We need a hexacopter that carries a side-looking ground-penetrating radar, so our mine-detection group can image buried mines without anyone walking the field. We'd build three a year. The radar sweeps 1 to 4 GHz. Allow 1.2 kg for its electronics, data logger and antennas. Sending and receiving antennas must be at least 400 mm apart, centre to centre, and each needs a second position at least 180 mm away across the line of sight, so we can compare two views. The crew must be able to aim them anywhere from 35 to 55 degrees below level. We also need position and heading from satellites.

Take-off mass must stay under 10 kg, and the span under 1.6 m over the blade tips. I want at least 15 minutes of hover at about 900 W. We already own the batteries: 22.2 V, 16 Ah, 173 x 74 x 62 mm, 1.85 kg. Crews must be able to swap one in the field without tools and without taking the antennas off. It travels standing up in a crate 800 mm square and 850 mm high inside; the antennas can come off for that. It flies in dry weather from short grass, so keep 30 mm of air under the antennas when it's parked. It has to survive a 3 g landing while it slides sideways.

A small prototype workshop will build it. They can't lay up carbon composite, and at three a year there'll be no moulds or press tools. One person should be able to replace a damaged arm without opening up the whole aircraft.

## Design

The span, the crate and the radar's view pull against each other, so I settle the rotors first, then fold them, then find room for the antennas.

**Six discs inside 1.6 m**

I budget 7.8 kg at take-off and leave room for growth. In a ring of six, neighbouring rotors stand as far apart as the ring's radius. With 457 mm propellers on a 960 mm circle the discs clear each other by 480 - 457 = 23 mm, and the tips span about 1.42 m. Propellers of 508 mm would also fit the span, but their longer arms, folded down, would bring the blades to about 30 mm from the floor. Propellers of 406 mm need about 12% more hover power for the same lift.

Each motor drives its propeller directly. I estimate 33 N of thrust at 5,500 rpm, or 198 N in all. At 340 rpm a volt a motor gives 0.028 N m an ampere, so its 29 A peak makes 0.8 N m. Hover at 8.9 kg needs 14.5 N a rotor and about 0.8 x 14.5 / 33 = 0.35 N m, against 0.5 rated.

At full power six controllers draw 24 A each, about 145 A together. The controllers and their fuses are rated at 40 A, the battery plugs at 150 and 170 A, and the pack at 240 A. This holds only with a throttle limit in the flight controller. Without one, a full pack could drive an estimated 255 A. The limit is set before the first flight.

**Arms that fold down**

Rigid arms don't fit the crate. Plug-in arms would, but they leave six loose pieces and six connectors to mate in the field. I hinge each arm to swing 85 degrees down. The two arms above the legs then hang parallel to them. With the blades parked at 70 degrees to their arms, the folded aircraft is about 0.72 m across.

Thrust acts 326 mm from the hinge pin, so it makes 33 x 0.326 = 10.8 N m. No latch should carry that. The arm's root has a tail above the pin that butts on the back wall of an aluminium fork. At a mean height of 24.5 mm the contact force is about 440 N, spread over 16 x 7 mm: 4 MPa on nylon. The latch only stops the arm from dropping, at rest or in a landing, and a ball detent keeps the latch shut. Rubber washers slow the arm as it folds.

The fork stands between two 3 mm plates of phenolic laminate, 35 mm apart, which take the moment as a couple. In a single plate, a strip as wide as the fork, 45 mm, would see about 160 MPa in bending, too much for this laminate.

The arm is a 25 x 1 mm tube of aluminium 6061-T6. At the root's mouth it carries 33 N x 268 mm, or 20 MPa. At the lock-screw hole 12 mm further in, the net section sees at most 26 MPa and the hole's edge about 77, against a yield strength of about 240 MPa. Notches and lock screws set root and motor pod in line, and the lock screws still hold if the nylon clamps creep. The motor leads end in a 12 mm plug that passes through a 12.5 mm bush in the fork, so an arm comes off without opening the hub.

**Four horns on one tube**

A patch antenna covers only a small part of a 4:1 band, so I use TEM horns. Their lips are centred 156 mm apart, about half a wavelength at 1 GHz. Two horns, 217 mm apart, form a stack on each side. The stacks stand 504 mm apart, one sending and one receiving, and switches choose both upper or both lower horns.

The horn plates are printed in ABS and plated. Formed sheet would need a former for the flare and rolled lip, which 24 plates a year don't justify.

Both stacks clamp to one 12 x 1 mm cross tube. In a 3 g landing a stack of about 0.5 kg puts 15 N on it, 145 mm outboard of the lock-screw hole. The net section there sees about 39 MPa before stress concentration. A pin in a curved slot limits the aim to between 30 and 60 degrees below level, and ticks every 5 degrees make a setting repeatable. For the crate, the crew unplugs a stack, pulls an R-clip, slackens two screws and slides the stack off.

**Landing gear and battery**

I size the landing for 8.4 kg. Two extra g add 2 x 8.4 x 9.81 = 165 N to the weight, so each leg takes about 124 N upward. Friction of about 0.3 adds 38 N sideways. At the socket's mouth this makes 20.9 N m and 63 MPa in a 22 x 1 mm leg. Retracting legs would clear the radar's view, but would pass this moment through two more joints and drives. The fixed legs go into nylon sockets, each screwed through the lower plate into the fork above. That leads the moment into both plates.

The battery lies on a tray between two rails, under the hub. Two straps hold it, with a stop at each end. To remove it, the crew opens the straps, parts the two plugs, swings the pack 12 degrees, lifts it 22 mm and draws it out past the horns. The lift leaves 4 mm below the plate and about 2 mm below the screw heads. The plugs have different pins and opposite genders, so the poles can't be crossed.

The satellite antennas stand 384 mm apart on masts, with their bases about 85 mm above the highest blade tip. The compass sits at the end of the mast bridge, away from the battery leads, which run side by side through the hub so that their fields largely cancel.

**Making and assembly**

At three aircraft a year the plates are routed and the brackets sintered from PA12 powder, so neither needs tooling. The forks and radar shield are milled, where threads and stiffness matter. The tubes are cut stock, and the hinge pins are turned, hardened and ground.

The lower plate takes forks, leg sockets, hangers, power board and controllers, whose leads are soldered or plugged before the upper plate closes the hub. Arms, legs, deck, payload cage and horn stacks are built aside and fitted in that order. The battery follows, and the propellers go on last, after the motor directions are checked.

**Against the brief**

- **Span:** met, 1.42 m against 1.6 m.
- **Crate:** met with the stacks off, about 0.72 m across and 734 mm high, in 800 and 850 mm.
- **Mass:** the chosen pieces add up to an estimated 8.5 kg, plus 0.35 kg of cable. That is under 10 kg, though about 1 kg over my budget, and must be weighed.
- **Payload:** not shown. The horns, at about 0.8 kg, and the electronics and logger, at about 0.4 kg, use up the 1.2 kg, and spars and clamps add about 0.2 kg. All must be weighed and the buyer asked whether these mounts count; if they do, the horns and radar shield must get lighter. Full thrust is about 2.3 times the weight.
- **Hover:** to be tested. At 8.9 kg and about 3,650 rpm the shafts take 6 x 0.35 x 382 = 800 W. With 85% efficiency and 20 W for electronics that makes about 960 W, or 43 A, a little above the 900 W asked. Using 80% of the pack gives 16 x 0.8 / 43 h, or about 18 minutes. Getting down to 900 W would mean shedding about 0.4 kg, so I need the buyer's answer before release: is 960 W acceptable, if the 15 minutes are kept?
- **Aim and antenna spacing:** met, at 30 to 60 degrees for the 35 to 55 asked, 504 mm for 400 and 217 mm for 180.
- **Air under the antennas:** met when parked at the angles asked, with 38 mm at 35 degrees against 30 mm. The flattest stop leaves a nominal 31 mm, and tolerances can use up that spare 1 mm, so park at 35 degrees or steeper. A hard landing at that stop may leave only about 20 mm, so flat settings need short, level ground.
- **3 g landing:** not shown. At 8.9 kg the load is about 6% above my sizing case. That makes 67 MPa in the leg, well below yield, but the nylon sockets, hub plates and arm latches must be worked out at this load, also with one skid touching first, and then drop-tested.
- **Battery change:** met on geometry, without tools and with the antennas on, though the clearance is tight, so the buyer's thickest pack must be tried before release.
- **Arm replacement:** met, without opening the hub.
- **Radar band, position and heading:** to be tested. The radar circuit and horn match are unmeasured. The near skid also lies about 20 degrees off the centre of view at 45 degrees, and only about 10 at 35 and 55, so its echo must be measured at each setting.
- **Workshop limits:** met. The only carbon-composite pieces, the propellers, are bought, and no piece made here needs a mould or press tool.

There is no main battery fuse, only one in each branch. I left it out to keep a single fault from stopping all six motors, so the main leads need careful protection from chafing. A short between them could set the pack on fire, so each lead, on the packs too, runs in an abrasion-resistant braided polyester sleeve over its whole length. The sleeve takes the lead from 8 to 9.5 mm, and the P-clips under the upper plate are sized for that. It is slipped on before the plug is soldered, on the packs one lead at a time, so that two bare ends can't touch. No aircraft or pack is released without its sleeves. The remaining fire risk stays open: the buyer must say whether sleeves are enough, or a main fuse must go in at the pack.

design.py (build123d, millimetres) builds the pieces and their assembly, and ends with product, the parts list, where each made piece names the folder of its shop programs. Its other words: bodies: what moves as one, the first standing still; joins: how the copies of a body hold; joints: a tree, each at 0 in the pose drawn; stops: copies that meet at the end of a range; followers: pushed along until they touch; cables: drawn only; order: each copy with the way it comes from, and how far; show: about six seconds of the product at work; bends: pressed aside as the other moves; yearly: how many are made in a year; spec: the ratings, loads, sizes and flows of such a product; drives: what moves each axis; tools: tool points with their payload; balances: it walks, flies, swims or balances. Part 1 of 3:

FILE: design.py
"""Folding hexacopter with a side-looking ground-penetrating radar: x along the skids, the horns look toward -y."""
import math
from collections import defaultdict

from build123d import *


# ---------------------------------------------------------------- sizes
# Screws and clamps
M3, M3_CLEAR, HEAD_ROOM = 3, 3.4, 6.2
NUT_T, NUT_ROOM, CLAMP_SCREW_L = 2.4, 5.5, 14  # the lock nut's hexagon is a push fit in its pocket, and stays there
INSERT_D, INSERT_L, INSERT_HOLE = 4, 6, 7.5
LOCK_D, LOCK_H, LOCK_HOLE = 8, 6.5, 3.2  # boss of a lock screw, whose tip stands in a hole of the tube
PILOT_D = 2.3  # for thread-forming screws 2.9
LUG_HALF, LUG_W, LUG_EDGE, SLIT = 6, 10, 4.5, 2
SLIP, LEAD_IN = 0.25, 0.5  # play of a tube in its clamp, and the chamfer at the mouth
TUBE_WALL = 1
SHEET_T, THICK_T, WASHER_T = 2, 3, 0.5
POST_D, POST_L, SHORT_POST_L = 6, 35, 10

# Hub
ARM_ANGLES = [30 + 60 * k for k in range(6)]
BAY_ANGLES = [60 * k for k in range(6)]
LOWER_Z = 469
FLOOR_Z = LOWER_Z + THICK_T
UPPER_Z = FLOOR_Z + POST_L
TOP_Z = UPPER_Z + THICK_T
HUB_R, HUB_BAY_R, HUB_POST_R = 166, 158, 149
WINDOW_R, WINDOW_L, WINDOW_W = 76, 44, 22
VENT_R, VENT_Y, VENT_D = 118, 26, 22
CORNER_R = 2.5
HUB_WINDOW_D = 60
POWER_BOARD_D, POWER_SCREWS, BOARD_T = 96, [(x, y) for x in (-37, 37) for y in (-21.5, 21.5)], 1.6
BATTERY_PADS, BATTERY_HOLE, ESC_PADS, LAMP_PAD_R = (18, 6), 6.2, (40, 7), 32
AUTOPILOT_FEED, PAYLOAD_FEED = (-22, 4), (-11, 20)
ESC, ESC_R = (60, 26, 10), 88
GRIP_AT, GRIP_W, GRIP_T, GRIP_REACH, GRIP_HOLE = (148, 12), 10, 1.2, 12, 4.4  # P-clips on the battery leads
ARM_PLUG, ARM_PLUG_AT = (12, 16, 9, 8), (116, 25, 12)  # diameter and length of each half, and of the spigot; its place in the bay

# Arm fold: sizes from the hinge pin
PIVOT_R, PIVOT_H, FOLD = 160, 7, 85  # folded, the two arms over the legs hang parallel to them
PIVOT_Z = FLOOR_Z + PIVOT_H
PIN_D, PIN_HOLE, ROOT_PIN_HOLE = 4.97, 5, 5.03
CLIP_GROOVE, CLIP_T, GROOVE_W, PIN_END, PIN_CHAMFER = 4, 0.7, 0.8, 1.5, 0.4  # E-clip DIN 6799
ROOT_W, ROOT_PLAY, KNUCKLE_R = 26, 0.2, 6
TAIL_L, TAIL_H, TAIL_CHAMFER, TAIL_STOP = 32, 33, 2, (8, 4.5, 5)
BRAKE_D, BRAKE_T, BRAKE_SEAT = 10, 1.5, 1  # rubber washers on the knuckle, squeezed by a fifth: 0.65 N m of friction a pair
CHEEK_T, FORK_BACK_T, FORK_NOSE, FORK_R = 3, 6, 8, 4.5
FORK_IN = ROOT_W / 2 + ROOT_PLAY
FORK_OUT = FORK_IN + CHEEK_T
FORK_SCREWS, FORK_BOSS_R, FORK_TAP = [(-14, -18.5), (-14, 18.5)], 4, 8
FORK_FEET = [(-36, -18.5), (-36, 18.5)]  # tapped from below only
FORK_WAY_D, FORK_WAY_H, BUSH_LIP = 15, 17, 1  # the arm's plug passes through the bush
PIN_GRIP = 2 * FORK_OUT + 0.1
PIN_L = PIN_GRIP + 2 * (GROOVE_W + PIN_END)
LATCH_X, LATCH_BOSS_R = -39, 5.5
LATCH_NOSE, LATCH_HEEL, LATCH_W, LATCH_SWING = 25, 15, 12.5, 95
RAMP_ANGLE, RAMP_H, LATCH_PLAY = 15, 1.5, 0.2
SHOULDER_D, SHOULDER_L, SHOULDER_M, SHOULDER_THREAD = 6, 16, 5, (2.4, 9.5)  # ISO 7379
LATCH_H = SHOULDER_L - THICK_T - LATCH_PLAY

# Detent: the ball of a plunger in the latch drops into a hole in the upper plate when the latch is shut
DETENT_R, DETENT_D, PLUNGER_INSERT = 10, 2.4, (6, 8)
BALL_PLUNGER_D = 5  # thread, M
BALL_PLUNGER_L = 12  # body length, without the nose
BALL_PLUNGER_NOSE = 3  # ball diameter
BALL_PLUNGER_S = 0.9  # stroke; the nose stands out as far
BALL_PLUNGER_SLOT = 0.8  # screwdriver slot's width; 0 with a hexagon socket
BALL_PLUNGER_HEX = 0  # hexagon socket across flats; 0 with a slot
BALL_PLUNGER_DEEP = 0.9  # depth of the slot or socket
BALL_OUT = LATCH_PLAY + (BALL_PLUNGER_NOSE - math.sqrt(BALL_PLUNGER_NOSE ** 2 - DETENT_D ** 2)) / 2

# Arm: sizes along the tube
DIHEDRAL, TUBE_RISE = 5, 14
ARM_D, ARM_L, ARM_START = 25, 272, 16
SLEEVE_D, ROOT_SLEEVE = 32, (12, 57)
NOTCH_W, NOTCH_L, ARM_LOCK = 4, 6, 29  # a lock hole lies this far from each end of the tube
WAY_D = 14
MOTOR_X = 325
POD, POD_TOP, POD_BOTTOM, POD_SLEEVE_D, POD_SLEEVE_X = (70, 54), 12, -11, 31, -74
POD_BAND_D, POD_LIP, LAMP_X, LAMP_Z = 35, (4, 20, 12), 24, -6
POD_WALL, POD_BULKHEAD = 2, 7
MOTOR_PLATE, DAMPER_T = (68, 52), 1
POD_BOSS_D, POD_BOSS_H = 6.5, 0.8  # the plate is screwed down on these and squeezes the damper by a fifth
POD_SCREWS = [(x, y) for x in (-26, 26) for y in (-20, 20)]
LEAD_SLOT_X, LEAD_SLOT = -21, (8, 14)
MOTOR_D, MOTOR_H, MOTOR_BASE_D, MOTOR_BASE_T, MOTOR_HOLES_R = 57, 27, 49, 4, 12.5
STATOR_D, STATOR_H, STATOR_BORE, SHAFT_D, SHAFT_ROOM = 50, 8, 20, 4, 11
BEARING_D, BEARING_W, BEARING_Z = 9, 4, (2, 15)
PROP_PITCH, PROP_HUB_D, PROP_HUB_H, PROP_SCREW_R = 140, 26, 7, 6
PROP_D, PROP_ROOT = 457, 8.5
BLADE = [(15, 5), (23, 5), (38, 4.5), (41, 4), (38, 3.5), (34, 3), (29, 2.5), (22, 2), (9, 1)]  # chord and thickness, at even steps from root to tip
PROP_ANGLES = [135, 65, 25, 0, 70, 115]  # each propeller to its arm
PROP_PARKED = 70  # for folding: so slanted, the blades clear the floor and each other, and the motors' magnets keep them there
CAP_D, CAP_T, CAP_CHAMFER = 24, 2, 0.8

# Landing gear: sizes up the leg from the skid
SKID_D, SKID_L, SKID_Y = 14, 450, 205
SKID_CAP_D, SKID_CAP_L, SKID_CAP_END = 24, 32, 5
SKID_Z = SKID_CAP_D / 2
LEG_D, LEG_L, LEG_START, SPLAY = 22, 424, 10, 10
LEG_TOP = (LOWER_Z - SKID_Z) / math.cos(math.radians(SPLAY))
SOCKET_Y = SKID_Y - LEG_TOP * math.sin(math.radians(SPLAY))
SOCKET_D, SOCKET_L, SOCKET_FLANGE, COLLAR_L = 28, 110, (50, 44, 10), 23
SOCKET_SCREWS = [(y, PIVOT_R + x - SOCKET_Y) for x, y in FORK_SCREWS + FORK_FEET]  # they pass the lower plate into the fork
TEE_H, TEE_L, TEE_SLEEVE_D, TEE_GAP, TEE_RIM = 128, 64, 23, 1, (24, 17, 3)
TEE_ROWS = [(0, 30, 11), (22, 24, 14.5), (55, 20, 15), (TEE_H, 19, 15)]  # height, half width, half depth
DOWEL_D, DOWEL_HOLE, SKID_DOWEL_L, LEG_DOWEL_L = 3, 3.1, 20, 26  # dowels, shut in between the tee's halves, locate skid and leg
LEG_DOWEL_Z, LEG_LOCK = 118, 30  # the leg's lock hole lies this far from its top
TEE_SCREWS = [(17, 121), (17, 87), (24, 14)]

# Deck and masts
DECK_Z = TOP_Z + POST_L
DECK_TOP = DECK_Z + SHEET_T
DECK, DECK_POST_R, DECK_POST_ANGLES = (144, 284), 130, [60, 120, 240, 300]
BRACKET_Y, BRACKET_W, BRACKET_H, BRACKET_FOOT, BRACKET_HEAD = 125, 30, 64, 30, 64
BRACKET_SCREWS = [(-9, 0), (9, 0)]
BRIDGE, BRIDGE_Z = (34, 360), DECK_TOP + BRACKET_H
MAST_Y, MAST_LEAN, MAST_H, MAST_T, MAST_FOOT_T, MAST_RAIL_X, MAST_SHELF_H = 150, 42, 59, 3, 5, 14, 39
ANTENNA, SMALL_ANTENNA = (36, 60), (24, 62)
SMA_D, SMA_PITCH, SMA_HOLE, SMA_BARREL, SMA_DEPTH, PANEL_NUT_T = 6.35, 0.706, 6.6, 11, 8, 2  # SMA, thread 1/4-36
AUTOPILOT, PAD_T, RADIO, RECEIVER, RADIO_Y = (84, 44, 16), 4, (50, 26, 11), (40, 24, 16), 56
GNSS, GNSS_Y, BUTTON_X, BUTTON_D, BUTTON_HOLE = (50, 36, 10), 55, 56, 7, 7.2
AERIAL_AT, AERIAL_D, RADIO_AERIAL_H, RECEIVER_AERIAL_H = (62, 15), 9, 50, 30
COMPASS, COMPASS_Y = (20, 18, 8), 170  # on the bridge's far end, away from the battery's current

# Rails, cage and battery: heights from the floor
RAIL_D, RAIL_L, RAIL_Y, RAIL_Z, TIE_Z, RAIL_RING = 10, 305, 77.5, 413, 369, 17
HANGER_X, HANGER_W, HANGER_T, HANGER_SCREWS = 82, 18, 7, [(-5, 0), (5, 0)]
CROSS_D, CROSS_L, CROSS_Z, CROSS_RING = 12, 700, 288, 18
CROSS_CHAMFER = 0.3  # outside and inside, at both ends
FRAME_X, FRAME_BAR, FRAME_COLLAR_L = 97, 9, 10
TRAY_Z, TRAY, TRAY_SCREW_Y = 377, (204, 124), 50
SHELF_Z = CROSS_Z + CROSS_RING / 2
SHELF_TOP = SHELF_Z + THICK_T
SHELF, SHELF_SCREW = (183, 144), (87, 55)
BATTERY, BATTERY_PAD_T = (173, 74, 62), 2
BATTERY_Z = TRAY_Z + SHEET_T + BATTERY_PAD_T
STRAP_X, STRAP_W, STRAP_T = (-45, 15), 20, 1.2
BUCKLE, BUCKLE_Y, STRAP_FALL = (26, 12, 4), 26, 40  # the tail is doubled back over the top and this far down the side
END_STOP, END_STOP_AT = (6, 24, 16), (BATTERY[0] / 2 + 4, -18)  # one at each end of the battery
BATTERY_SWING, BATTERY_LIFT = 12, 22
SHIELD, SHIELD_Y, SHIELD_FLOOR, SHIELD_LEDGE, SHIELD_R = (104, 62, 22), 40, 2, 8, 4.5
SHIELD_ROOM, SHIELD_CHAMBER, SHIELD_CHAMBER_X = (90, 58), (38, 42), 22.5
SHIELD_SCREWS = [(x, y) for x in (-48.5, 48.5) for y in (-24, 24)]
RADAR_BOARD, RADAR_SCREWS = (88, 56), [(x, y) for x in (-38, 38) for y in (-24.5, 24.5)] + [(0, y) for y in (-18, 0, 18)]
PORT_X, PORT_Y, PORT_L, PORT_LEGS = (-33, -11, 11, 33), -13, 18, 5.08
REGULATOR, REGULATOR_AT, REGULATOR_SCREWS = (64, 44), (10, 40), [(x, y) for x in (-28, 28) for y in (-18, 18)]
REGULATOR_IN, LOGGER_FEED, RADAR_FEED = (-26, -6), (26, -6), (26, 6)
RADAR_IN, RADAR_LINK = (-37, 10), (-37, -1)
LOGGER, LOGGER_AT, LOGGER_POST_L, LOGGER_TAP = (84, 58, 36), (0, -38), 30, 8
LOGGER_SCREWS = [(x, y) for x in (-37, 37) for y in (-24, 24)]
IMU, IMU_AT, IMU_SCREWS = (38, 24, 11), (-4, -38), [(-15, -8), (15, 8)]
ALTIMETER, ALTIMETER_AT, ALTIMETER_SCREWS = (44, 34, 14), (48, -38), [(-17, 0), (17, 0)]
SHELF_WAYS = [(-38, 40), (66, -10)]

# Horns: x across, y up the stack's plane, z back from the lips toward the feed
STACK_X, TILT, TILT_RANGE = 252, 45, 15
HORN_Y, HORN_PITCH, HORN_Z = -55, 217, -59
LIP_W, LIP_R, LIP_Y, HORN_T = 180, 20, 78, 1.5
FLARE, FLARE_L, FLARE_MID, THROAT_Z = 32, 30, (14, 85), 135
TONGUE_Z, TONGUE_W = 147, 4  # across the balun the two tongues make a line of 50 ohms
TAPER = [(81, 0), (64, 28), (29, 85)]  # half width at depth
TAB_X, TAB_R, TAB_BACK = 82, 6, 10
BOSS_Y, BOSS_Z, THROAT_CLAMP = 28, 100, (62, 66, 14)
SPAR_D, SPAR_L, SPAR_X, SPAR_Z, SPAR_START = 12, 315, 80, 37, -136
SIDE_X, SIDE_T, SIDE_BAR, SIDE_CLAMP_Y, SIDE_CLAMP_L = 65.5, 5, 12, -48, 24
BALUN, FEED_SCREW, FEED_GAP = (50, 28), (10.5, 142), 0.5
STAY_W, STAY_T, STAY_FOOT_Z, STAY_SCREW_L = 8, 3.5, 150, 16  # braces the feed to the throat clamp
INDEX_X = (RAIL_L - LUG_W) / 2
STOP_R, STOP_D, STOP_L, STOP_OUT, POINTER_L = 40, 5, 25, 9, 20
SLIDE_OFF = 500  # for folding, a stack is unplugged, drawn off the tube's end and taken clear of the propellers
R_CLIP_D, R_CLIP_L, R_CLIP_HOLE, R_CLIP_X = 2.5, 45, 3, 345  # DIN 11024
PLUG_D, PLUG_L, PLUG_CUP, MAIN_LEAD_D = 13, 18, 6, 9.5  # the lead is measured over its braided sleeve; the wire alone is 8
PLUS_PIN_D, MINUS_PIN_D, PLUG_PIN_L = 7, 8, 10

UP = (Align.CENTER, Align.CENTER, Align.MIN)
DOWN = (Align.CENTER, Align.CENTER, Align.MAX)
FLIP = Rot(180, 0, 0)


def polar(radius, angle):
    return Vector(radius, 0).rotate(Axis.Z, angle)


def frame_at(origin, x_dir, z_dir):
    return Plane(origin, x_dir, z_dir).location


def lock_seat(place, d):
    """Where a lock screw's head bears: place lies on the axis of a tube of d, with z toward the screw."""
    return place * Pos(0, 0, d / 2 + LOCK_H)


# Places that a piece and its screws share. A clamp's z runs along its tube and its x toward the slit.
TUBE = Pos(0, 0, TUBE_RISE) * Rot(0, -DIHEDRAL, 0)
ROOT_CLAMPS = [TUBE * frame_at((ROOT_SLEEVE[1] - back, 0, 0), (0, 0, -1), (1, 0, 0)) for back in (7, 23)]
POD_CLAMP = frame_at((POD_SLEEVE_X + LUG_W / 2, 0, 0), (0, 0, 1), (-1, 0, 0))
SOCKET_AXIS = Rot(SPLAY, 0, 0)
SOCKET_CLAMP = SOCKET_AXIS * frame_at((0, 0, LUG_W / 2 - SOCKET_L), (0, -1, 0), (0, 0, -1))
COLLAR_CLAMP = frame_at((0, 0, COLLAR_L / 2), (0, -1, 0), (0, 0, -1))
HANGER_CLAMP = frame_at((0, 0, 0), (0, 0, -1), (1, 0, 0))
FRAME_RAIL_CLAMPS = [frame_at((0, side * RAIL_Y, RAIL_Z - CROSS_Z), (0, 0, 1), (-side, 0, 0)) for side in (-1, 1)]
FRAME_TIE_CLAMPS = [frame_at((0, side * RAIL_Y, TIE_Z - CROSS_Z), (0, side, 0), (-side, 0, 0)) for side in (-1, 1)]
SIDE_CLAMPS = {side: frame_at((side * SPAR_X, SIDE_CLAMP_Y, SPAR_Z), (0, 0, 1), (0, side, 0)) for side in (-1, 1)}
SPAR_DROP = HORN_Z + SPAR_Z
TILT_CLAMP = frame_at((0, 0, 0), (0, 1, 0), (1, 0, 0))
SPAR_CLAMP = frame_at((0, 16, SPAR_DROP), (1, 0, 0), (0, -1, 0))
ROOT_LOCK = lock_seat(TUBE * Pos(ARM_START + ARM_LOCK, 0, 0), ARM_D)
POD_LOCK = lock_seat(Pos(ARM_START + ARM_L - ARM_LOCK - MOTOR_X, 0, 0) * FLIP, ARM_D)
SOCKET_LOCK = lock_seat(SOCKET_AXIS * Pos(0, 0, LEG_START + LEG_L - LEG_LOCK - LEG_TOP) * Rot(-90, 0, 0), LEG_D)
FRAME_LOCK = lock_seat(Pos((LUG_W + FRAME_COLLAR_L) / 2, 0, 0), CROSS_D)
SIDE_LOCKS = {side: lock_seat(Pos(side * SPAR_X, SIDE_CLAMP_Y, SPAR_Z) * Rot(0, side * 90, 0), SPAR_D) for side in (-1, 1)}
SPAR_LOCK = lock_seat(Pos(0, 0, SPAR_DROP) * FLIP, SPAR_D)
BRAKE_SEATS = [Rot(side * 90, 0, 0) * Pos(0, 0, ROOT_W / 2 - BRAKE_SEAT) for side in (-1, 1)]
LIP_START = Vector(LIP_Y, 0) - polar(LIP_R, FLARE)  # where the flare runs into the lip
FLARE_WAY = polar(1, 90 + FLARE)
GRIPS = [frame_at((GRIP_AT[0], side * GRIP_AT[1], 0), (0, side, 0), (0, 0, -1)) for side in (-1, 1)]
TABS = [frame_at((x, *tuple(LIP_START + FLARE_WAY * TAB_BACK)[:2]), (1, 0, 0), (0, *tuple(-polar(1, FLARE))[:2])) for x in (-TAB_X, TAB_X)]

# Holes across the tubes: the place from the tube's middle, the bearing round it, and the diameter
SPAR_MIDDLE = SPAR_START + SPAR_L / 2
SKID_HOLES = [(0, 90, DOWEL_HOLE)]
LEG_HOLES = [(LEG_DOWEL_Z - LEG_START - LEG_L / 2, 90, DOWEL_HOLE), (LEG_L / 2 - LEG_LOCK, 90, LOCK_HOLE)]
CROSS_HOLES = [hole for side in (-1, 1) for hole in ((side * (FRAME_X + FRAME_LOCK.position.X), 0, LOCK_HOLE), (side * R_CLIP_X, 90 - TILT, R_CLIP_HOLE))]
SPAR_HOLES = [(SPAR_MIDDLE, 90, LOCK_HOLE), *((SPAR_MIDDLE - HORN_Y - k * HORN_PITCH - SIDE_CLAMP_Y, 0, LOCK_HOLE) for k in range(2))]


# ---------------------------------------------------------------- features that many pieces have
def screw_seat(clamp, d):
    """Where the head of a clamp's M3 screw bears."""
    return clamp * Pos(d / 2 + LUG_EDGE, LUG_HALF, 0) * Rot(-90, 0, 0)


def nut_seat(seat):
    """The floor of the pocket for a clamp's lock nut."""
    return seat * Pos(0, 0, NUT_T - 2 * LUG_HALF) * FLIP


def head_room(seat):
    with Locations(seat):
        Cylinder(HEAD_ROOM / 2, 12, align=UP, mode=Mode.SUBTRACT)
        Cylinder(M3_CLEAR / 2, 2 * LUG_HALF, align=DOWN, mode=Mode.SUBTRACT)


def nut_room(seat):
    with BuildSketch(Plane(nut_seat(seat)), mode=Mode.PRIVATE) as pocket:
        RegularPolygon(NUT_ROOM / 2, 6, major_radius=False)
    extrude(pocket.sketch, 14, mode=Mode.SUBTRACT)


def pinch(clamp, d, slit=LUG_W):
    """Two lugs on a sleeve round a tube of d, with the slit between them and room for screw and nut."""
    with Locations(clamp * Pos(d / 2 + LUG_EDGE + 0.25, 0, 0)):
        Box(2 * LUG_EDGE - 0.5, 2 * LUG_HALF, LUG_W)
    with Locations(clamp * Pos(d / 2 + LUG_EDGE - 0.5, 0, 0)):
        Box(2 * LUG_EDGE + 3, SLIT, slit, mode=Mode.SUBTRACT)
    head_room(screw_seat(clamp, d))
    nut_room(screw_seat(clamp, d))


def bore(mouth, d, depth, through=False):
    """A tube's seat, down from its mouth, with a lead-in."""
    r = (d + SLIP) / 2
    with Locations(mouth):
        Cylinder(r, depth, align=DOWN, mode=Mode.SUBTRACT)
    for end in [mouth, mouth * Pos(0, 0, -depth) * FLIP][:1 + through]:
        with Locations(end):
            Cone(r, r + LEAD_IN, LEAD_IN, align=DOWN, mode=Mode.SUBTRACT)


def insert_holes(*seats):
    with Locations(*seats):
        Cylinder(INSERT_D / 2, INSERT_HOLE, align=DOWN, mode=Mode.SUBTRACT)


def lock_boss(seat):
    """Its screw places the tube, and keeps it when the clamp's nylon has crept."""
    with Locations(seat):
        Cylinder(LOCK_D / 2, LOCK_H - 1, align=DOWN)
    insert_holes(seat)


def tube_key(end):
    """The key at the floor of an arm socket; x points into the tube."""
    with Locations(end * Pos(1.5, 0, ARM_D / 2 - 0.3)):
        Box(4, NOTCH_W - 0.3, 2)


def tube(d, length, holes=()):
    with BuildPart() as piece:
        with BuildSketch():
            Circle(d / 2)
            Circle(d / 2 - TUBE_WALL, mode=Mode.SUBTRACT)
        extrude(amount=length / 2, both=True)
        for z, bearing, size in holes:
            with Locations(Pos(0, 0, z) * Rot(0, 0, bearing)):
                Cylinder(size / 2, 2 * d, rotation=(0, 90, 0), mode=Mode.SUBTRACT)
    return piece.part


def hub_outline(notch_r, notch_w):
    with BuildSketch() as outline:
        RegularPolygon(HUB_R, 6, major_radius=False)
        RegularPolygon(HUB_BAY_R, 6, major_radius=False, rotation=30, mode=Mode.INTERSECT)
        with PolarLocations((notch_r + HUB_R + 2) / 2, 6, ARM_ANGLES[0]):
            Rectangle(HUB_R + 2 - notch_r, notch_w, mode=Mode.SUBTRACT)
        fillet(outline.vertices(), CORNER_R)
        with PolarLocations(HUB_POST_R, 6):
            Circle(M3_CLEAR / 2, mode=Mode.SUBTRACT)
        with PolarLocations(PIVOT_R, 6, ARM_ANGLES[0]), Locations(*FORK_SCREWS):
            Circle(M3_CLEAR / 2, mode=Mode.SUBTRACT)
    return outline.sketch


def spots(points, at=(0, 0)):
    return [(at[0] + x, at[1] + y) for x, y in points]


def four(x, y):
    return [(a, b) for a in (-x, x) for b in (-y, y)]


# ---------------------------------------------------------------- hub
def make_lower_plate():
    with BuildPart() as plate:
        with BuildSketch():
            add(hub_outline(PIVOT_R - KNUCKLE_R, SLEEVE_D + 2))  # the notch's floor stops the folded arm
            with PolarLocations(WINDOW_R, 6, ARM_ANGLES[0]):
                SlotOverall(WINDOW_L, WINDOW_W, mode=Mode.SUBTRACT)
            with PolarLocations(PIVOT_R, 6, ARM_ANGLES[0]), Locations(*FORK_FEET):
                Circle(M3_CLEAR / 2, mode=Mode.SUBTRACT)
            with Locations(*four(HANGER_X, RAIL_Y)), Locations(*HANGER_SCREWS):
                Circle(M3_CLEAR / 2, mode=Mode.SUBTRACT)
            with Locations(*POWER_SCREWS):
                Circle(M3_CLEAR / 2, mode=Mode.SUBTRACT)
            Circle(HUB_WINDOW_D / 2, mode=Mode.SUBTRACT)
        extrude(amount=THICK_T)
    return plate.part


def make_upper_plate():
    with BuildPart() as plate:
        with BuildSketch():
            add(hub_outline(PIVOT_R - TAIL_L - 0.5, ROOT_W + 2))
            with PolarLocations(WINDOW_R, 6):
                SlotOverall(WINDOW_L, WINDOW_W, mode=Mode.SUBTRACT)
            with PolarLocations(VENT_R, 6), Locations((0, -VENT_Y), (0, VENT_Y)):
                Circle(VENT_D / 2, mode=Mode.SUBTRACT)
            with PolarLocations(PIVOT_R + LATCH_X, 6, ARM_ANGLES[0]):
                Circle(SHOULDER_D / 2 + 0.1, mode=Mode.SUBTRACT)
                with Locations((-DETENT_R, 0)):
                    Circle(DETENT_D / 2, mode=Mode.SUBTRACT)
            with Locations(*[polar(DECK_POST_R, angle) for angle in DECK_POST_ANGLES]):
                Circle(M3_CLEAR / 2, mode=Mode.SUBTRACT)
            with Locations(*[(grip * Pos(GRIP_REACH, 0)).position for grip in GRIPS]):
                Circle(GRIP_HOLE / 2, mode=Mode.SUBTRACT)
        extrude(amount=THICK_T)
    return plate.part


def fork_outline():
    back = -TAIL_L - FORK_BACK_T
    with BuildSketch() as outline:
        with Locations(((back + FORK_NOSE) / 2, 0)):
            Rectangle(FORK_NOSE - back, 2 * FORK_OUT)
        fillet(outline.vertices().group_by(Axis.X)[-1], 1.5)
        with Locations(*FORK_SCREWS, *FORK_FEET):
            Circle(FORK_BOSS_R)
        with Locations((LATCH_X, 0)):
            Circle(LATCH_BOSS_R)
        bosses = [Vector(LATCH_X, 0), *map(Vector, FORK_SCREWS + FORK_FEET)]
        fillet([v for v in outline.vertices() if min((Vector(v) - boss).length for boss in bosses) < 6 and v.X > back - 0.1 and abs(v.Y) < FORK_OUT + 0.1], FORK_R)
        RectangleRounded(2 * TAIL_L, 2 * FORK_IN, FORK_R, mode=Mode.SUBTRACT)
        chamfer([v for v in outline.vertices().group_by(Axis.X)[-1] if abs(v.Y) < FORK_IN + 0.1], 2 * LEAD_IN)
    return outline.sketch


def make_hinge_fork():
    """Stands between the hub plates; its back wall takes the thrust, and two of the six carry the legs."""
    with BuildPart() as fork:
        extrude(fork_outline(), POST_L)
        for face, screws in ((Pos(0, 0, POST_L), FORK_SCREWS), (FLIP, FORK_SCREWS + FORK_FEET)):
            with Locations(face), Locations(*screws):
                Cylinder(M3 / 2, FORK_TAP, align=DOWN, mode=Mode.SUBTRACT)
                Cylinder(1.25, FORK_TAP + 2, align=DOWN, mode=Mode.SUBTRACT)
        with Locations((LATCH_X, 0, FORK_WAY_H)):
            Cylinder(SHOULDER_M / 2, POST_L, align=UP, mode=Mode.SUBTRACT)
            Cylinder(FORK_WAY_D / 2, 20, rotation=(0, 90, 0), mode=Mode.SUBTRACT)
        with Locations(Pos(0, -FORK_OUT, PIVOT_H) * Rot(90, 0, 0)):
            CounterSinkHole(PIN_HOLE / 2, PIN_HOLE / 2 + PIN_CHAMFER, counter_sink_angle=90)
    return fork.part


def make_hinge_pin():
    with BuildPart() as pin:
        Cylinder(PIN_D / 2, PIN_L)
        chamfer(pin.edges().filter_by(GeomType.CIRCLE), PIN_CHAMFER)
        with BuildSketch(*[Plane.XY.offset(side * (PIN_GRIP + GROOVE_W) / 2) for side in (-1, 1)]):
            Circle(PIN_D)
            Circle(CLIP_GROOVE / 2, mode=Mode.SUBTRACT)
        extrude(amount=GROOVE_W / 2, both=True, mode=Mode.SUBTRACT)
    return pin.part


def make_latch():
    """Swings over the arm's tail, which its ramp draws down, and bears under the screw's head; a ball plunger in the heel keeps it shut."""
    under, edge = PIVOT_Z + TAIL_H - TOP_Z - LATCH_PLAY, -LATCH_W / 2
    with BuildPart() as latch:
        with BuildSketch(Plane.XY.offset(under)):
            with Locations(((LATCH_NOSE - LATCH_HEEL) / 2, 0)):
                RectangleRounded(LATCH_NOSE + LATCH_HEEL, LATCH_W, 3)
        extrude(amount=LATCH_H - under)
        with BuildSketch(Plane.YZ):
            Polygon((edge, under), (edge + RAMP_H / math.tan(math.radians(RAMP_ANGLE)), under), (edge, under + RAMP_H), align=None)
        extrude(amount=LATCH_NOSE, mode=Mode.SUBTRACT)
        with BuildSketch(), Locations(((5 - LATCH_HEEL) / 2, 0)):
            RectangleRounded(5 + LATCH_HEEL, LATCH_W, 3)
        extrude(amount=LATCH_H)
        fillet(latch.edges().group_by(Axis.Z)[-1], 0.6)
        Hole(SHOULDER_D / 2 + 0.15)
        with Locations((-DETENT_R, 0)):
            Hole(BALL_PLUNGER_D / 2 + 0.2)
            Cylinder(PLUNGER_INSERT[0] / 2, PLUNGER_INSERT[1] + 1, align=UP, mode=Mode.SUBTRACT)
    return latch.part


# ---------------------------------------------------------------- arm
def make_arm_root():
    """Turns on the hinge pin. The tail butts on the fork in flight, the belly on the lower plate when folded."""
    start, end = ROOT_SLEEVE
    belly = polar(KNUCKLE_R, FOLD - 180)
    with BuildPart() as root:
        with BuildSketch(Plane.XZ):
            Polygon((-TAIL_L, 4), (-KNUCKLE_R, 0), belly, belly + polar(13, FOLD - 90), (start + 10, 1), (start + 10, 28), (-8, TAIL_H), (-TAIL_L, TAIL_H), align=None)
            Circle(KNUCKLE_R)
        extrude(amount=ROOT_W / 2, both=True)
        fillet(root.edges().filter_by(Axis.Z).group_by(Axis.X)[0], FORK_R + 0.5)
        with BuildSketch(Plane.XZ), Locations((-TAIL_L, TAIL_H)):
            Polygon((0, 0), (0, -TAIL_CHAMFER * math.tan(math.radians(RAMP_ANGLE))), (TAIL_CHAMFER, 0), align=None)
        extrude(amount=ROOT_W / 2, both=True, mode=Mode.SUBTRACT)
        with Locations((LATCH_X + LATCH_NOSE - TAIL_STOP[0], -(LATCH_W + TAIL_STOP[1]) / 2, TAIL_H)):
            Box(*TAIL_STOP, align=UP)  # the latch shuts against it
        with Locations(TUBE * Pos(start, 0, 0) * Rot(0, 90, 0)):
            Cylinder(SLEEVE_D / 2, end - start, align=UP)
        bore(TUBE * Pos(end, 0, 0) * Rot(0, 90, 0), ARM_D, end - ARM_START)
        tube_key(TUBE * Pos(ARM_START, 0, 0))
        lock_boss(ROOT_LOCK)
        for clamp in ROOT_CLAMPS:
            pinch(clamp, ARM_D)
        with Locations(TUBE * Pos(end, 0, -ARM_D / 2)):
            Box(2 * 34, SLIT, 20, mode=Mode.SUBTRACT)
        with Locations(TUBE * Rot(0, 90, 0)):
            Cylinder(WAY_D / 2, 2 * TAIL_L + 4, mode=Mode.SUBTRACT)
        with Locations((-KNUCKLE_R - 1, 0, 21)):  # the leads slip out of this channel as the arm folds
            Box(TAIL_L, FORK_WAY_D + 3, 30, align=(Align.MAX, Align.CENTER, Align.MAX), mode=Mode.SUBTRACT)
        with Locations(*BRAKE_SEATS):
            Cylinder(KNUCKLE_R + 1, BRAKE_SEAT, align=UP, mode=Mode.SUBTRACT)
            CounterSinkHole(ROOT_PIN_HOLE / 2, ROOT_PIN_HOLE / 2 + PIN_CHAMFER, counter_sink_angle=90)
    return root.part


def make_arm_tube():
    with BuildPart() as piece:
        with BuildSketch(Plane.YZ):
            Circle(ARM_D / 2)
            Circle(ARM_D / 2 - TUBE_WALL, mode=Mode.SUBTRACT)
        extrude(amount=ARM_L)
        with BuildSketch(), Locations((0, 0), (ARM_L, 0)):
            SlotOverall(2 * NOTCH_L, NOTCH_W)  # keys the tube to root and pod
        extrude(amount=ARM_D, mode=Mode.SUBTRACT)
        with Locations((ARM_LOCK, 0), (ARM_L - ARM_LOCK, 0)):
            Hole(LOCK_HOLE / 2)
    return piece.part


def pod_opening(rim):
    with BuildSketch() as opening:
        Rectangle(POD[0] - 2 * rim, 30)
        Rectangle(40, POD[1] - 2 * rim)
        fillet(opening.vertices(), 3)
    return opening.sketch


def make_motor_pod():
    tube_end = ARM_START + ARM_L - MOTOR_X
    with BuildPart() as pod:
        with BuildSketch(Plane.XY.offset(POD_BOTTOM)):
            RectangleRounded(POD[0] - 4, POD[1] - 14, 10)
        with BuildSketch(Plane.XY.offset(-1), Plane.XY.offset(POD_TOP)):
            RectangleRounded(*POD, 8)
        loft(ruled=True)
        with Locations(Pos(POD_SLEEVE_X, 0, 0) * Rot(0, 90, 0)):
            Cylinder(POD_SLEEVE_D / 2, tube_end - POD_SLEEVE_X + 1, align=UP)
            Cylinder(POD_BAND_D / 2, LUG_W + 3, align=UP)
        with Locations(((POD[0] - POD_LIP[0]) / 2, 0, -1)):
            Box(*POD_LIP, align=DOWN)  # guards the lamp
        with Locations(Pos(tube_end + 1, 0, 0) * Rot(0, 90, 0)):
            Cone(POD_SLEEVE_D / 2, 10, 5, align=UP)
        with Locations((0, 0, POD_TOP)):
            Box(POD[0], POD[1], 5, align=UP, mode=Mode.SUBTRACT)
        with BuildPart(mode=Mode.SUBTRACT):
            with BuildSketch(Plane.XY.offset(POD_BOTTOM + POD_WALL)):
                RectangleRounded(POD[0] - 8, POD[1] - 17, 8)
            with BuildSketch(Plane.XY.offset(0.5)):
                RectangleRounded(POD[0] - 2 * POD_WALL - 1, POD[1] - 2 * POD_WALL - 1, 6)
            loft()
            extrude(pod_opening(POD_WALL), POD_TOP)
            split(bisect_by=Plane.YZ.offset(POD_BULKHEAD - POD[0] / 2))  # the bulkhead leads the thrust into the sleeve
        with BuildSketch(Plane.XY.offset(POD_BOTTOM)), GridLocations(10, 0, 4, 1):
            SlotOverall(22, 4, rotation=90)  # drains
        extrude(amount=POD_WALL, mode=Mode.SUBTRACT)
        bore(Pos(POD_SLEEVE_X, 0, 0) * Rot(0, -90, 0), ARM_D, tube_end - POD_SLEEVE_X)
        tube_key(Pos(tube_end, 0, 0) * Rot(0, 0, 180))
        lock_boss(POD_LOCK)
        pinch(POD_CLAMP, ARM_D, 48)
        with Locations(Pos(tube_end, 0, 0) * Rot(0, 90, 0)):
            Cylinder(WAY_D / 2, 12, align=UP, mode=Mode.SUBTRACT)
        with Locations((LAMP_X, 0, LAMP_Z)):
            Cylinder(4.5, LAMP_Z - POD_BOTTOM, align=DOWN)
            Cylinder(2.55, LAMP_Z - POD_BOTTOM, align=DOWN, mode=Mode.SUBTRACT)  # 5 mm lamp
        with Locations(*[(x, y, POD_TOP + POD_BOSS_H) for x, y in POD_SCREWS]):
            Cylinder(POD_BOSS_D / 2, 2, align=DOWN)
        insert_holes(*[Pos(x, y, POD_TOP + POD_BOSS_H) for x, y in POD_SCREWS])
    return pod.part


def make_motor_damper():
    with BuildPart() as damper:
        with BuildSketch():
            RectangleRounded(*MOTOR_PLATE, 7)
            add(pod_opening(POD_WALL + 2), mode=Mode.SUBTRACT)
            with Locations(*POD_SCREWS):
                Circle(POD_BOSS_D / 2 + 0.25, mode=Mode.SUBTRACT)
        extrude(amount=DAMPER_T)
    return damper.part


def make_motor_plate():
    with BuildPart() as plate:
        with BuildSketch():
            RectangleRounded(*MOTOR_PLATE, 7)
            Circle(SHAFT_ROOM / 2, mode=Mode.SUBTRACT)
            with Locations((LEAD_SLOT_X, 0)):
                RectangleRounded(*LEAD_SLOT, 3, mode=Mode.SUBTRACT)
            with PolarLocations(MOTOR_HOLES_R, 4, 45):  # motor face: M3 on a 25 circle
                Circle(M3_CLEAR / 2, mode=Mode.SUBTRACT)
            with Locations(*POD_SCREWS):
                Circle(M3_CLEAR / 2, mode=Mode.SUBTRACT)
        extrude(amount=THICK_T)
    return plate.part


def make_propeller_cap():
    with BuildPart() as cap:
        Cylinder(CAP_D / 2, CAP_T, align=UP)
        chamfer(cap.edges().group_by(Axis.Z)[-1], CAP_CHAMFER)
        Hole(SHAFT_D / 2 + 0.05)
        with PolarLocations(PROP_SCREW_R, 2):  # propeller seat: two M3, 12 apart
            Hole(M3_CLEAR / 2)
    return cap.part


# ---------------------------------------------------------------- landing gear
def make_leg_socket():
    """Bolted to the hinge fork above it, which leads the landing's moment into both hub plates."""
    width, depth, thick = SOCKET_FLANGE
    rows = [y for _, y in SOCKET_SCREWS]
    with BuildPart() as socket:
        with Locations(SOCKET_AXIS * Pos(0, 0, -4)):
            Cylinder(SOCKET_D / 2, SOCKET_L - 4, align=DOWN)
        with BuildSketch(Plane.XZ.offset(-sum(rows) / len(rows))):
            Polygon((-10, -36), (10, -36), (width / 2, -thick), (-width / 2, -thick), align=None)
        extrude(amount=2.5, both=True)
        with BuildSketch(), Locations((0, PIVOT_R - KNUCKLE_R - 2 - SOCKET_Y - depth / 2)):
            RectangleRounded(width, depth, 5)
        extrude(amount=-thick)
        bore(SOCKET_AXIS * Pos(0, 0, -SOCKET_L) * FLIP, LEG_D, LEG_START + LEG_L - LEG_TOP + SOCKET_L)
        with Locations(SOCKET_AXIS):
            Cylinder(6, SOCKET_L, mode=Mode.SUBTRACT)
        lock_boss(SOCKET_LOCK)
        pinch(SOCKET_CLAMP, LEG_D, 70)
        with Locations(*SOCKET_SCREWS):
            Hole(M3_CLEAR / 2, thick)
    return socket.part


def make_leg_collar():
    """Bears under the socket and takes the landing's push off its clamp."""
    with BuildPart() as collar:
        Cylinder(SOCKET_D / 2, COLLAR_L, align=UP)
        chamfer(collar.edges().filter_by(GeomType.CIRCLE), 0.8)
        bore(Pos(0, 0, COLLAR_L), LEG_D, COLLAR_L, through=True)
        pinch(COLLAR_CLAMP, LEG_D, COLLAR_L)
    return collar.part


def make_leg():
    return tube(LEG_D, LEG_L, LEG_HOLES)


def make_skid():
    return tube(SKID_D, SKID_L, SKID_HOLES)


TEE_SEATS = [Pos(x, LUG_HALF, z) * Rot(-90, 0, 0) for x, z in TEE_SCREWS]


def make_tee_half():
    """Two alike close round leg and skid: screw heads on one side, nuts on the other."""
    with BuildPart() as half:
        for z, wide, deep in TEE_ROWS:
            with BuildSketch(Plane.XY.offset(z)):
                Ellipse(wide, deep)
        loft()
        with BuildSketch(Plane.XY.offset(TEE_H)):
            Ellipse(*TEE_RIM[:2])
        extrude(amount=-TEE_RIM[2])
        Cylinder(TEE_SLEEVE_D / 2, TEE_L, rotation=(0, 90, 0))
        with BuildSketch(Plane.XZ), Locations(*[(side * x, z) for x, z in TEE_SCREWS for side in (-1, 1)]):
            Circle(6.5)
        extrude(amount=LUG_HALF, both=True)
        bore(Pos(0, 0, TEE_H), LEG_D, TEE_H - LEG_START)
        bore(Pos(TEE_L / 2, 0, 0) * Rot(0, 90, 0), SKID_D, TEE_L, through=True)
        for z, length in ((0, SKID_DOWEL_L), (LEG_DOWEL_Z, LEG_DOWEL_L)):
            with Locations((0, 0, z)):
                Cylinder(DOWEL_HOLE / 2, length + 0.6, rotation=(90, 0, 0), mode=Mode.SUBTRACT)
        with BuildSketch(Plane.XZ), Locations((0, 66)):
            SlotOverall(84, 4, rotation=90)
        extrude(amount=-LEG_D, mode=Mode.SUBTRACT)
        for seat in TEE_SEATS:
            head_room(seat)
            head_room(Rot(0, 0, 180) * seat)
            nut_room(Rot(0, 0, 180) * seat)
        split(bisect_by=Plane.ZX.offset(TEE_GAP / 2))
    return half.part


# ---------------------------------------------------------------- deck and masts
def make_deck():
    with BuildPart() as deck:
        with BuildSketch() as outline:
            Rectangle(*DECK)
            chamfer(outline.vertices(), 20)
            fillet(outline.vertices(), 6)
            RectangleRounded(60, 50, 8, mode=Mode.SUBTRACT)
            with Locations(*four(46, 62)):
                RectangleRounded(28, 76, 8, mode=Mode.SUBTRACT)
            with Locations((BUTTON_X, 0)):
                Circle(BUTTON_HOLE / 2, mode=Mode.SUBTRACT)
            with PolarLocations(0, 2), Locations(AERIAL_AT):
                Circle(SMA_HOLE / 2, mode=Mode.SUBTRACT)
            with Locations(*[polar(DECK_POST_R, angle) for angle in DECK_POST_ANGLES]):
                Circle(M3_CLEAR / 2, mode=Mode.SUBTRACT)
            with Locations((0, -BRACKET_Y), (0, BRACKET_Y)), Locations(*BRACKET_SCREWS):
                Circle(M3_CLEAR / 2, mode=Mode.SUBTRACT)
        extrude(amount=SHEET_T)
    return deck.part


def make_mast_bracket():
    foot, head, bar, wall = BRACKET_FOOT / 2, BRACKET_HEAD / 2, 9, 3
    with BuildPart() as bracket:
        with BuildSketch(Plane.YZ) as side:
            Polygon((-foot, 0), (foot, 0), (foot + 2, BRACKET_H / 2), (head, BRACKET_H), (-head, BRACKET_H), (-foot - 2, BRACKET_H / 2), align=None)
            Polygon((wall - foot, bar), (foot - wall, bar), (foot + 2 - wall, BRACKET_H / 2), (head - 8, BRACKET_H - bar), (8 - head, BRACKET_H - bar),
                    (wall - foot - 2, BRACKET_H / 2), align=None, mode=Mode.SUBTRACT)
            fillet(side.vertices().filter_by_position(Axis.Y, 1, BRACKET_H - 1), 3)
        extrude(amount=BRACKET_W / 2, both=True)
        with BuildSketch(Plane.XZ) as window:
            Polygon((0, 14), (11, 48), (-11, 48), align=None)
            fillet(window.vertices(), 2)
        extrude(amount=BRACKET_HEAD, both=True, mode=Mode.SUBTRACT)
        insert_holes(*[face * Pos(x, y) for face in (Pos(0, 0, BRACKET_H), FLIP) for x, y in BRACKET_SCREWS])
    return bracket.part


def make_bridge():
    with BuildPart() as bridge:
        with BuildSketch():
            RectangleRounded(*BRIDGE, 8)
            with GridLocations(0, 62, 1, 3):
                SlotOverall(52, 18, rotation=90, mode=Mode.SUBTRACT)
            with Locations((0, -BRACKET_Y), (0, BRACKET_Y)), Locations(*BRACKET_SCREWS):
                Circle(M3_CLEAR / 2, mode=Mode.SUBTRACT)
        extrude(amount=SHEET_T)
    return bridge.part


def make_mast():
    """A leaning ladder with a round seat for the antenna."""
    with BuildPart() as mast:
        with BuildSketch(), Locations((0, -13)):
            RectangleRounded(BRIDGE[0], 44, 3)
        extrude(amount=MAST_FOOT_T)
        with BuildSketch(*[Plane.YZ.offset(side * MAST_RAIL_X) for side in (-1, 1)]):
            Polygon((-5, 1), (5, 1), (MAST_LEAN + 3, MAST_H - 1), (MAST_LEAN - 4, MAST_H - 1), align=None)
        extrude(amount=2.5, both=True)
        with Locations((0, MAST_LEAN / 2 - 0.5, MAST_H / 2)):
            Cylinder(1.6, 2 * MAST_RAIL_X, rotation=(0, 90, 0))
        with Locations((0, MAST_LEAN, MAST_H)):
            Cylinder(ANTENNA[0] / 2, MAST_T, align=DOWN)
            Cylinder(SMA_HOLE / 2, MAST_T, align=DOWN, mode=Mode.SUBTRACT)
        with Locations(*spots(BRACKET_SCREWS, (0, BRACKET_Y - MAST_Y))):
            Cylinder(M3_CLEAR / 2, MAST_FOOT_T, align=UP, mode=Mode.SUBTRACT)
    return mast.part


def make_shelf_mast():
    """The far mast also carries the small antenna."""
    with BuildPart() as mast:
        add(make_mast())
        with BuildSketch(Plane.XY.offset(MAST_SHELF_H)):
            with Locations((0, 7)):
                RectangleRounded(2 * MAST_RAIL_X + 4, 44, 4)
            Circle(SMA_HOLE / 2, mode=Mode.SUBTRACT)
        extrude(amount=-MAST_T)
    return mast.part


def make_autopilot_pad():
    with BuildPart() as pad:
        with BuildSketch():
            RectangleRounded(AUTOPILOT[0] - 4, AUTOPILOT[1] - 4, 4)
            RectangleRounded(AUTOPILOT[0] - 28, AUTOPILOT[1] - 24, 4, mode=Mode.SUBTRACT)
        extrude(amount=PAD_T)
    return pad.part


# ---------------------------------------------------------------- rails and cage
def make_rail():
    return tube(RAIL_D, RAIL_L)


def make_cross_tube():
    """Its ends lie open to the hand, and the stacks' clamps slide on over them."""
    with BuildPart() as piece:
        add(tube(CROSS_D, CROSS_L, CROSS_HOLES))
        chamfer(piece.faces().filter_by(Plane.XY).edges(), CROSS_CHAMFER)
    return piece.part


def make_rail_hanger():
    height = LOWER_Z - RAIL_Z
    with BuildPart() as hanger:
        with BuildSketch(Plane.XZ):
            Rectangle(HANGER_W, height, align=(Align.CENTER, Align.MIN))
            with Locations((0, 18), (0, 38)):
                SlotOverall(16, 10, rotation=90, mode=Mode.SUBTRACT)
        extrude(amount=HANGER_T / 2, both=True)
        with Locations((0, 0, height)):
            Box(HANGER_W, 13, 9, align=DOWN)
        Cylinder(RAIL_RING / 2, HANGER_W, rotation=(0, 90, 0))
        bore(HANGER_CLAMP * Pos(0, 0, HANGER_W / 2), RAIL_D, HANGER_W, through=True)
        pinch(HANGER_CLAMP, RAIL_D, HANGER_W)
        insert_holes(*[Pos(x, y, height) for x, y in HANGER_SCREWS])
    return hanger.part


FRAME_TRAY_SEATS = [Pos(0, side * TRAY_SCREW_Y, TRAY_Z - CROSS_Z) for side in (-1, 1)]
FRAME_SHELF_SEATS = [Pos(SHELF_SCREW[0] - FRAME_X, side * SHELF_SCREW[1], SHELF_Z - CROSS_Z) for side in (-1, 1)]


def make_cage_frame():
    """End frame of the payload cage: hangs on the rails, carries tray, shelf and cross tube, and stops the battery."""
    out, inner = RAIL_Y + FRAME_BAR / 2, RAIL_Y - FRAME_BAR / 2
    tray, shelf, top = TRAY_Z - CROSS_Z, SHELF_Z - CROSS_Z, RAIL_Z - CROSS_Z
    with BuildPart() as frame:
        with BuildSketch(Plane.YZ):
            Polygon((-out, top), (-out, 20), (20 - out, 0), (out - 20, 0), (out, 20), (out, top), (inner, top), (inner, tray), (-inner, tray), (-inner, top), align=None)
            with Locations((0, (shelf + tray - FRAME_BAR) / 2)):
                RectangleRounded(2 * inner, tray - FRAME_BAR - shelf, 20, mode=Mode.SUBTRACT)
            with Locations(*[(side * RAIL_Y, z - CROSS_Z) for side in (-1, 1) for z in (RAIL_Z, TIE_Z)]):
                Circle(RAIL_RING / 2)
            Circle(CROSS_RING / 2 - 0.2)
            Polygon((-30, shelf - 1), (30, shelf - 1), (7, shelf + 4), (-7, shelf + 4), align=None)  # bridges the cross tube's bore
        extrude(amount=LUG_W / 2, both=True)
        with Locations(*[seat * Pos(1, 0, 0) for seat in FRAME_SHELF_SEATS]):
            Box(12, 12, FRAME_BAR, align=DOWN)
        with Locations((END_STOP_AT[0] - FRAME_X, END_STOP_AT[1], tray - FRAME_BAR)):
            Box(*END_STOP[:2], FRAME_BAR + END_STOP[2], align=UP)
        for clamp in FRAME_RAIL_CLAMPS + FRAME_TIE_CLAMPS:
            bore(clamp * Pos(0, 0, LUG_W / 2), RAIL_D, LUG_W, through=True)
            pinch(clamp, RAIL_D)
        with Locations(HANGER_CLAMP * Pos(0, 0, LUG_W / 2)):
            Cylinder(CROSS_RING / 2 - 0.2, FRAME_COLLAR_L, align=UP)
        bore(HANGER_CLAMP * Pos(0, 0, LUG_W / 2 + FRAME_COLLAR_L), CROSS_D, LUG_W + FRAME_COLLAR_L, through=True)
        pinch(HANGER_CLAMP, CROSS_D, LUG_W + 2 * FRAME_COLLAR_L)
        lock_boss(FRAME_LOCK)
        insert_holes(*FRAME_TRAY_SEATS, *FRAME_SHELF_SEATS)
    return frame.part


def make_index_plate():
    """Steadies the cross tube; its curved slot ends the tilt, and its ticks stand 5 degrees apart."""
    ties = [Vector(side * RAIL_Y, TIE_Z - CROSS_Z) for side in (-1, 1)]
    rim, slot_w, half_angle = STOP_R + 13, STOP_D + 0.4, TILT_RANGE + 12
    sweep = TILT_RANGE - math.degrees(0.2 / STOP_R)
    with BuildPart() as plate:
        with BuildSketch(Plane.YZ):
            for tie in ties:
                SlotCenterPoint(tie / 2, tie, 7)
            SlotCenterPoint((0, ties[0].Y), ties[0], 6)
            for side in (-1, 1):
                SlotCenterPoint((polar(rim - 4, 90 - TILT + side * (half_angle - 5)) + ties[1]) / 2, ties[1], 6)
            with BuildLine():
                sector = CenterArc((0, 0), rim, 90 - TILT - half_angle, 2 * half_angle)
                Polyline(sector @ 0, (0, 0), sector @ 1)
            make_face()
        extrude(amount=3, both=True)
        with BuildSketch(Plane.YZ):
            with BuildLine(mode=Mode.PRIVATE):
                track = CenterArc((0, 0), STOP_R, 90 - TILT - sweep, 2 * sweep)
            SlotArc(track, slot_w)
        extrude(amount=3, both=True, mode=Mode.SUBTRACT)
        with BuildSketch(Plane.YZ.offset(-3), Plane.YZ.offset(3)), PolarLocations(rim - 2.5, 7, 90 - TILT - TILT_RANGE, 2 * TILT_RANGE, endpoint=True):
            Rectangle(4, 0.8)
        extrude(amount=0.6, both=True, mode=Mode.SUBTRACT)
        for clamp, d, ring in [*((c, RAIL_D, RAIL_RING) for c in FRAME_TIE_CLAMPS), (HANGER_CLAMP, CROSS_D, CROSS_RING)]:
            with Locations(clamp):
                Cylinder(ring / 2, LUG_W)
            bore(clamp * Pos(0, 0, LUG_W / 2), d, LUG_W, through=True)
        pinch(FRAME_TIE_CLAMPS[0], RAIL_D)
    return plate.part

def make_battery_tray():
    with BuildPart() as tray:
        with BuildSketch():
            RectangleRounded(*TRAY, 5)
            with Locations(*[(x, side * (BATTERY[1] / 2 + 2)) for x in STRAP_X for side in (-1, 1)]):
                RectangleRounded(STRAP_W + 6, 5, 2.25, mode=Mode.SUBTRACT)
            with GridLocations(60, 0, 3, 1):
                RectangleRounded(44, 44, 8, mode=Mode.SUBTRACT)
            with PolarLocations(0, 2), Locations(END_STOP_AT):
                RectangleRounded(END_STOP[0] + 2, END_STOP[1] + 3, 2, mode=Mode.SUBTRACT)
            with Locations(*four(FRAME_X, TRAY_SCREW_Y)):
                Circle(M3_CLEAR / 2, mode=Mode.SUBTRACT)
        extrude(amount=SHEET_T)
    return tray.part


def make_battery_pad():
    with BuildPart() as pad:
        with BuildSketch():
            RectangleRounded(BATTERY[0] - 3, BATTERY[1] - 4, 4)
            RectangleRounded(BATTERY[0] - 23, 44, 8, mode=Mode.SUBTRACT)
        extrude(amount=BATTERY_PAD_T)
    return pad.part


def make_payload_shelf():
    with BuildPart() as shelf:
        with BuildSketch():
            RectangleRounded(*SHELF, 5)
            with Locations(*SHELF_WAYS):
                Circle(6, mode=Mode.SUBTRACT)
            with Locations((-68, 0)):
                RectangleRounded(24, 88, 8, mode=Mode.SUBTRACT)
            with Locations(*four(*SHELF_SCREW), *spots(SHIELD_SCREWS, (0, SHIELD_Y)), *spots(REGULATOR_SCREWS, REGULATOR_AT), *spots(LOGGER_SCREWS, LOGGER_AT),
                           *spots(IMU_SCREWS, IMU_AT), *spots(ALTIMETER_SCREWS, ALTIMETER_AT)):
                Circle(M3_CLEAR / 2, mode=Mode.SUBTRACT)
        extrude(amount=THICK_T)
    return shelf.part


def make_radar_shield():
    """The radar board's bare earth lands are screwed down on its ledges and on the wall between transmitter and receiver."""
    with BuildPart() as shield:
        with BuildSketch():
            RectangleRounded(*SHIELD[:2], 3)
        extrude(amount=SHIELD[2])
        with BuildSketch(Plane.XY.offset(SHIELD_LEDGE)):
            RectangleRounded(*SHIELD_ROOM, SHIELD_R)
        with BuildSketch(Plane.XY.offset(SHIELD_FLOOR)), Locations((-SHIELD_CHAMBER_X, 0), (SHIELD_CHAMBER_X, 0)):
            RectangleRounded(*SHIELD_CHAMBER, SHIELD_R)
        extrude(amount=SHIELD[2], mode=Mode.SUBTRACT)
        with Locations(*[(x, PORT_Y) for x in PORT_X]):
            Hole(SMA_HOLE / 2)
        with Locations(*RADAR_SCREWS):
            Cylinder(M3 / 2, SHIELD_LEDGE, align=UP, mode=Mode.SUBTRACT)
        with Locations((0, 0, SHIELD[2])), Locations(*SHIELD_SCREWS):
            Cylinder(M3 / 2, FORK_TAP, align=DOWN, mode=Mode.SUBTRACT)
            Cylinder(1.25, FORK_TAP + 2, align=DOWN, mode=Mode.SUBTRACT)
    return shield.part


# ---------------------------------------------------------------- horns
def flare(back):
    """The exponential flare from throat to mouth, this far behind the metal face."""
    mouth = LIP_START + FLARE_WAY * FLARE_L + polar(back, FLARE)
    return Edge.make_spline([Vector(BOARD_T / 2 + back, THROAT_Z), Vector(FLARE_MID) + polar(back, 22), mouth], [Vector(0, -1), -FLARE_WAY])


def make_horn_plate():
    """One of the two plates of a TEM horn: a tongue on the balun, the flare, and a rolled lip."""
    face, back, rib = flare(0), flare(HORN_T), flare(HORN_T / 2)
    with BuildPart() as plate:
        with BuildSketch(Plane.YZ):
            with BuildLine():
                add([face, back])
                Polyline(face @ 0, (BOARD_T / 2, TONGUE_Z), (BOARD_T / 2 + HORN_T, TONGUE_Z), back @ 0)
                Line(face @ 1, LIP_START)
                Line(back @ 1, LIP_START + polar(HORN_T, FLARE))
                for radius in (LIP_R, LIP_R - HORN_T):
                    CenterArc((LIP_Y, 0), radius, 180 + FLARE, 270 - FLARE)
                Line((LIP_Y, LIP_R), (LIP_Y, LIP_R - HORN_T))
            make_face()
        extrude(amount=LIP_W / 2, both=True)
        with BuildSketch(Plane.XZ):
            with BuildLine():
                edge = Spline((LIP_W / 2, LIP_START.Y), *TAPER, (TONGUE_W / 2, THROAT_Z - 1))
                Polyline(edge @ 1, (TONGUE_W / 2, TONGUE_Z + 1), (LIP_W, TONGUE_Z + 1), (LIP_W, LIP_START.Y), edge @ 0)
            make_face()
            mirror(about=Plane.YZ)
        extrude(amount=LIP_START.X + 2, dir=(0, 1, 0), mode=Mode.SUBTRACT)
        with BuildSketch(Plane.YZ):
            with BuildLine():
                add(rib)
                Polyline(rib @ 0, (BOSS_Y - 1, BOSS_Z + 3), (BOSS_Y - 1, BOSS_Z - 20), (50, 22), rib @ 1)
            make_face()
        extrude(amount=0.75, both=True)
        with Locations(Pos(0, BOSS_Y, BOSS_Z) * Rot(-90, 0, 0)):
            Cylinder(3.5, 13, align=DOWN)
            Cylinder(PILOT_D / 2, 9, align=DOWN, mode=Mode.SUBTRACT)
        with Locations(*TABS):
            Cylinder(TAB_R, HORN_T, align=DOWN)
            Cylinder(M3_CLEAR / 2, 3 * HORN_T, mode=Mode.SUBTRACT)
    return plate.part


def make_right_horn_cheek():
    """Holds the two lips apart and clamps the horn to a spar."""
    with BuildPart() as cheek:
        with BuildSketch(Plane.YZ.offset(SIDE_X)):
            SlotCenterPoint((0, SPAR_Z), (6 - SIDE_CLAMP_Y, SPAR_Z), SIDE_BAR)
            for side in (-1, 1):
                knee, lip = Vector(side * (6 - SIDE_CLAMP_Y), SPAR_Z), Vector(side * (LIP_Y - 9), 13)
                SlotCenterPoint((knee + lip) / 2, knee, SIDE_BAR - 3)
        extrude(amount=SIDE_T)
        with BuildSketch(Plane.YZ.offset(SIDE_X)), Locations((-LIP_Y, 0), (LIP_Y, 0)):
            Circle(LIP_R - HORN_T - 0.2)  # spigots in the lips
            Circle(LIP_R - HORN_T - 1.6, mode=Mode.SUBTRACT)
        extrude(amount=LIP_W / 2 - SIDE_X)
        with BuildSketch(Plane.YZ.offset(LIP_W / 2)), Locations((-LIP_Y, 0), (LIP_Y, 0)):
            Circle(LIP_R - 1)
            Circle(LIP_R / 2, mode=Mode.SUBTRACT)
        extrude(amount=1.5)
        for tab in (TABS[1], Rot(0, 0, 180) * TABS[0]):
            with Locations(tab * Pos(0, 0, -HORN_T)):
                Box(12, 8, 10, align=DOWN)
            with Locations(tab):
                Cylinder(PILOT_D / 2, 13, align=DOWN, mode=Mode.SUBTRACT)
        with Locations(SIDE_CLAMPS[1]):
            Cylinder(CROSS_RING / 2, SIDE_CLAMP_L)
            with Locations((0, SIDE_X + SIDE_T - SPAR_X + 1, 0)):
                Box(7, 6, SIDE_CLAMP_L)
        bore(SIDE_CLAMPS[1] * Pos(0, 0, SIDE_CLAMP_L / 2), SPAR_D, SIDE_CLAMP_L, through=True)
        lock_boss(SIDE_LOCKS[1])
        pinch(SIDE_CLAMPS[1], SPAR_D, SIDE_CLAMP_L)
    return cheek.part


def make_left_horn_cheek():
    with BuildPart() as cheek:
        add(make_right_horn_cheek())
        mirror(about=Plane.YZ, mode=Mode.REPLACE)
    return cheek.part


def make_throat_clamp():
    """Sets the gap between the plates, on which the horn's match depends."""
    width, height, length = THROAT_CLAMP
    with BuildPart() as clamp:
        with BuildSketch():
            RectangleRounded(width, height, 7)
            RectangleRounded(width - 5, 2 * BOSS_Y, 4, mode=Mode.SUBTRACT)
        extrude(amount=length / 2, both=True)
        Cylinder(M3_CLEAR / 2, height, rotation=(90, 0, 0), mode=Mode.SUBTRACT)
    return clamp.part


FEED_SEAT = Pos(FEED_SCREW[0], LUG_HALF, FEED_SCREW[1]) * Rot(-90, 0, 0)
STAY_SEAT = Pos(0, THROAT_CLAMP[1] / 2 + STAY_T, BOSS_Z) * Rot(-90, 0, 0)


def make_feed_half():
    """Two alike press the plates' tongues on the balun's two faces; their stays take the cable's pull off the tongues."""
    seat = (THROAT_CLAMP[1] + STAY_T) / 2
    knee, foot = Vector(seat, BOSS_Z + THROAT_CLAMP[2] / 2 + 2), Vector(LUG_HALF - 1, STAY_FOOT_Z)
    with BuildPart() as half:
        with BuildSketch(Plane.ZX.offset(BOARD_T / 2 + FEED_GAP)), Locations((THROAT_Z + 21, 0)):
            RectangleRounded(40, BALUN[1] + 3, 4)
        extrude(amount=LUG_HALF - BOARD_T / 2 - FEED_GAP)
        with BuildSketch(Plane.ZX.offset(BOARD_T / 2)), Locations((THROAT_Z + 36, 0)), GridLocations(0, 2 * FEED_SCREW[0], 1, 2):
            Circle(2.5)  # feet that steady the balun
        extrude(amount=FEED_GAP)
        with BuildSketch(Plane.YZ):
            SlotCenterPoint((knee + foot) / 2, knee, STAY_T)
            SlotCenterPoint((seat, BOSS_Z + 2), knee, STAY_T)
        extrude(amount=STAY_W / 2, both=True)
        with Locations(STAY_SEAT):
            Cylinder(M3_CLEAR / 2, STAY_T, align=DOWN, mode=Mode.SUBTRACT)
        with Locations((0, 0, TONGUE_Z + 0.3)):
            Box(TONGUE_W + 0.4, BOARD_T + 2 * HORN_T, 30, align=DOWN, mode=Mode.SUBTRACT)
        head_room(FEED_SEAT)
        head_room(Rot(0, 0, 180) * FEED_SEAT)
        nut_room(Rot(0, 0, 180) * FEED_SEAT)
    return half.part
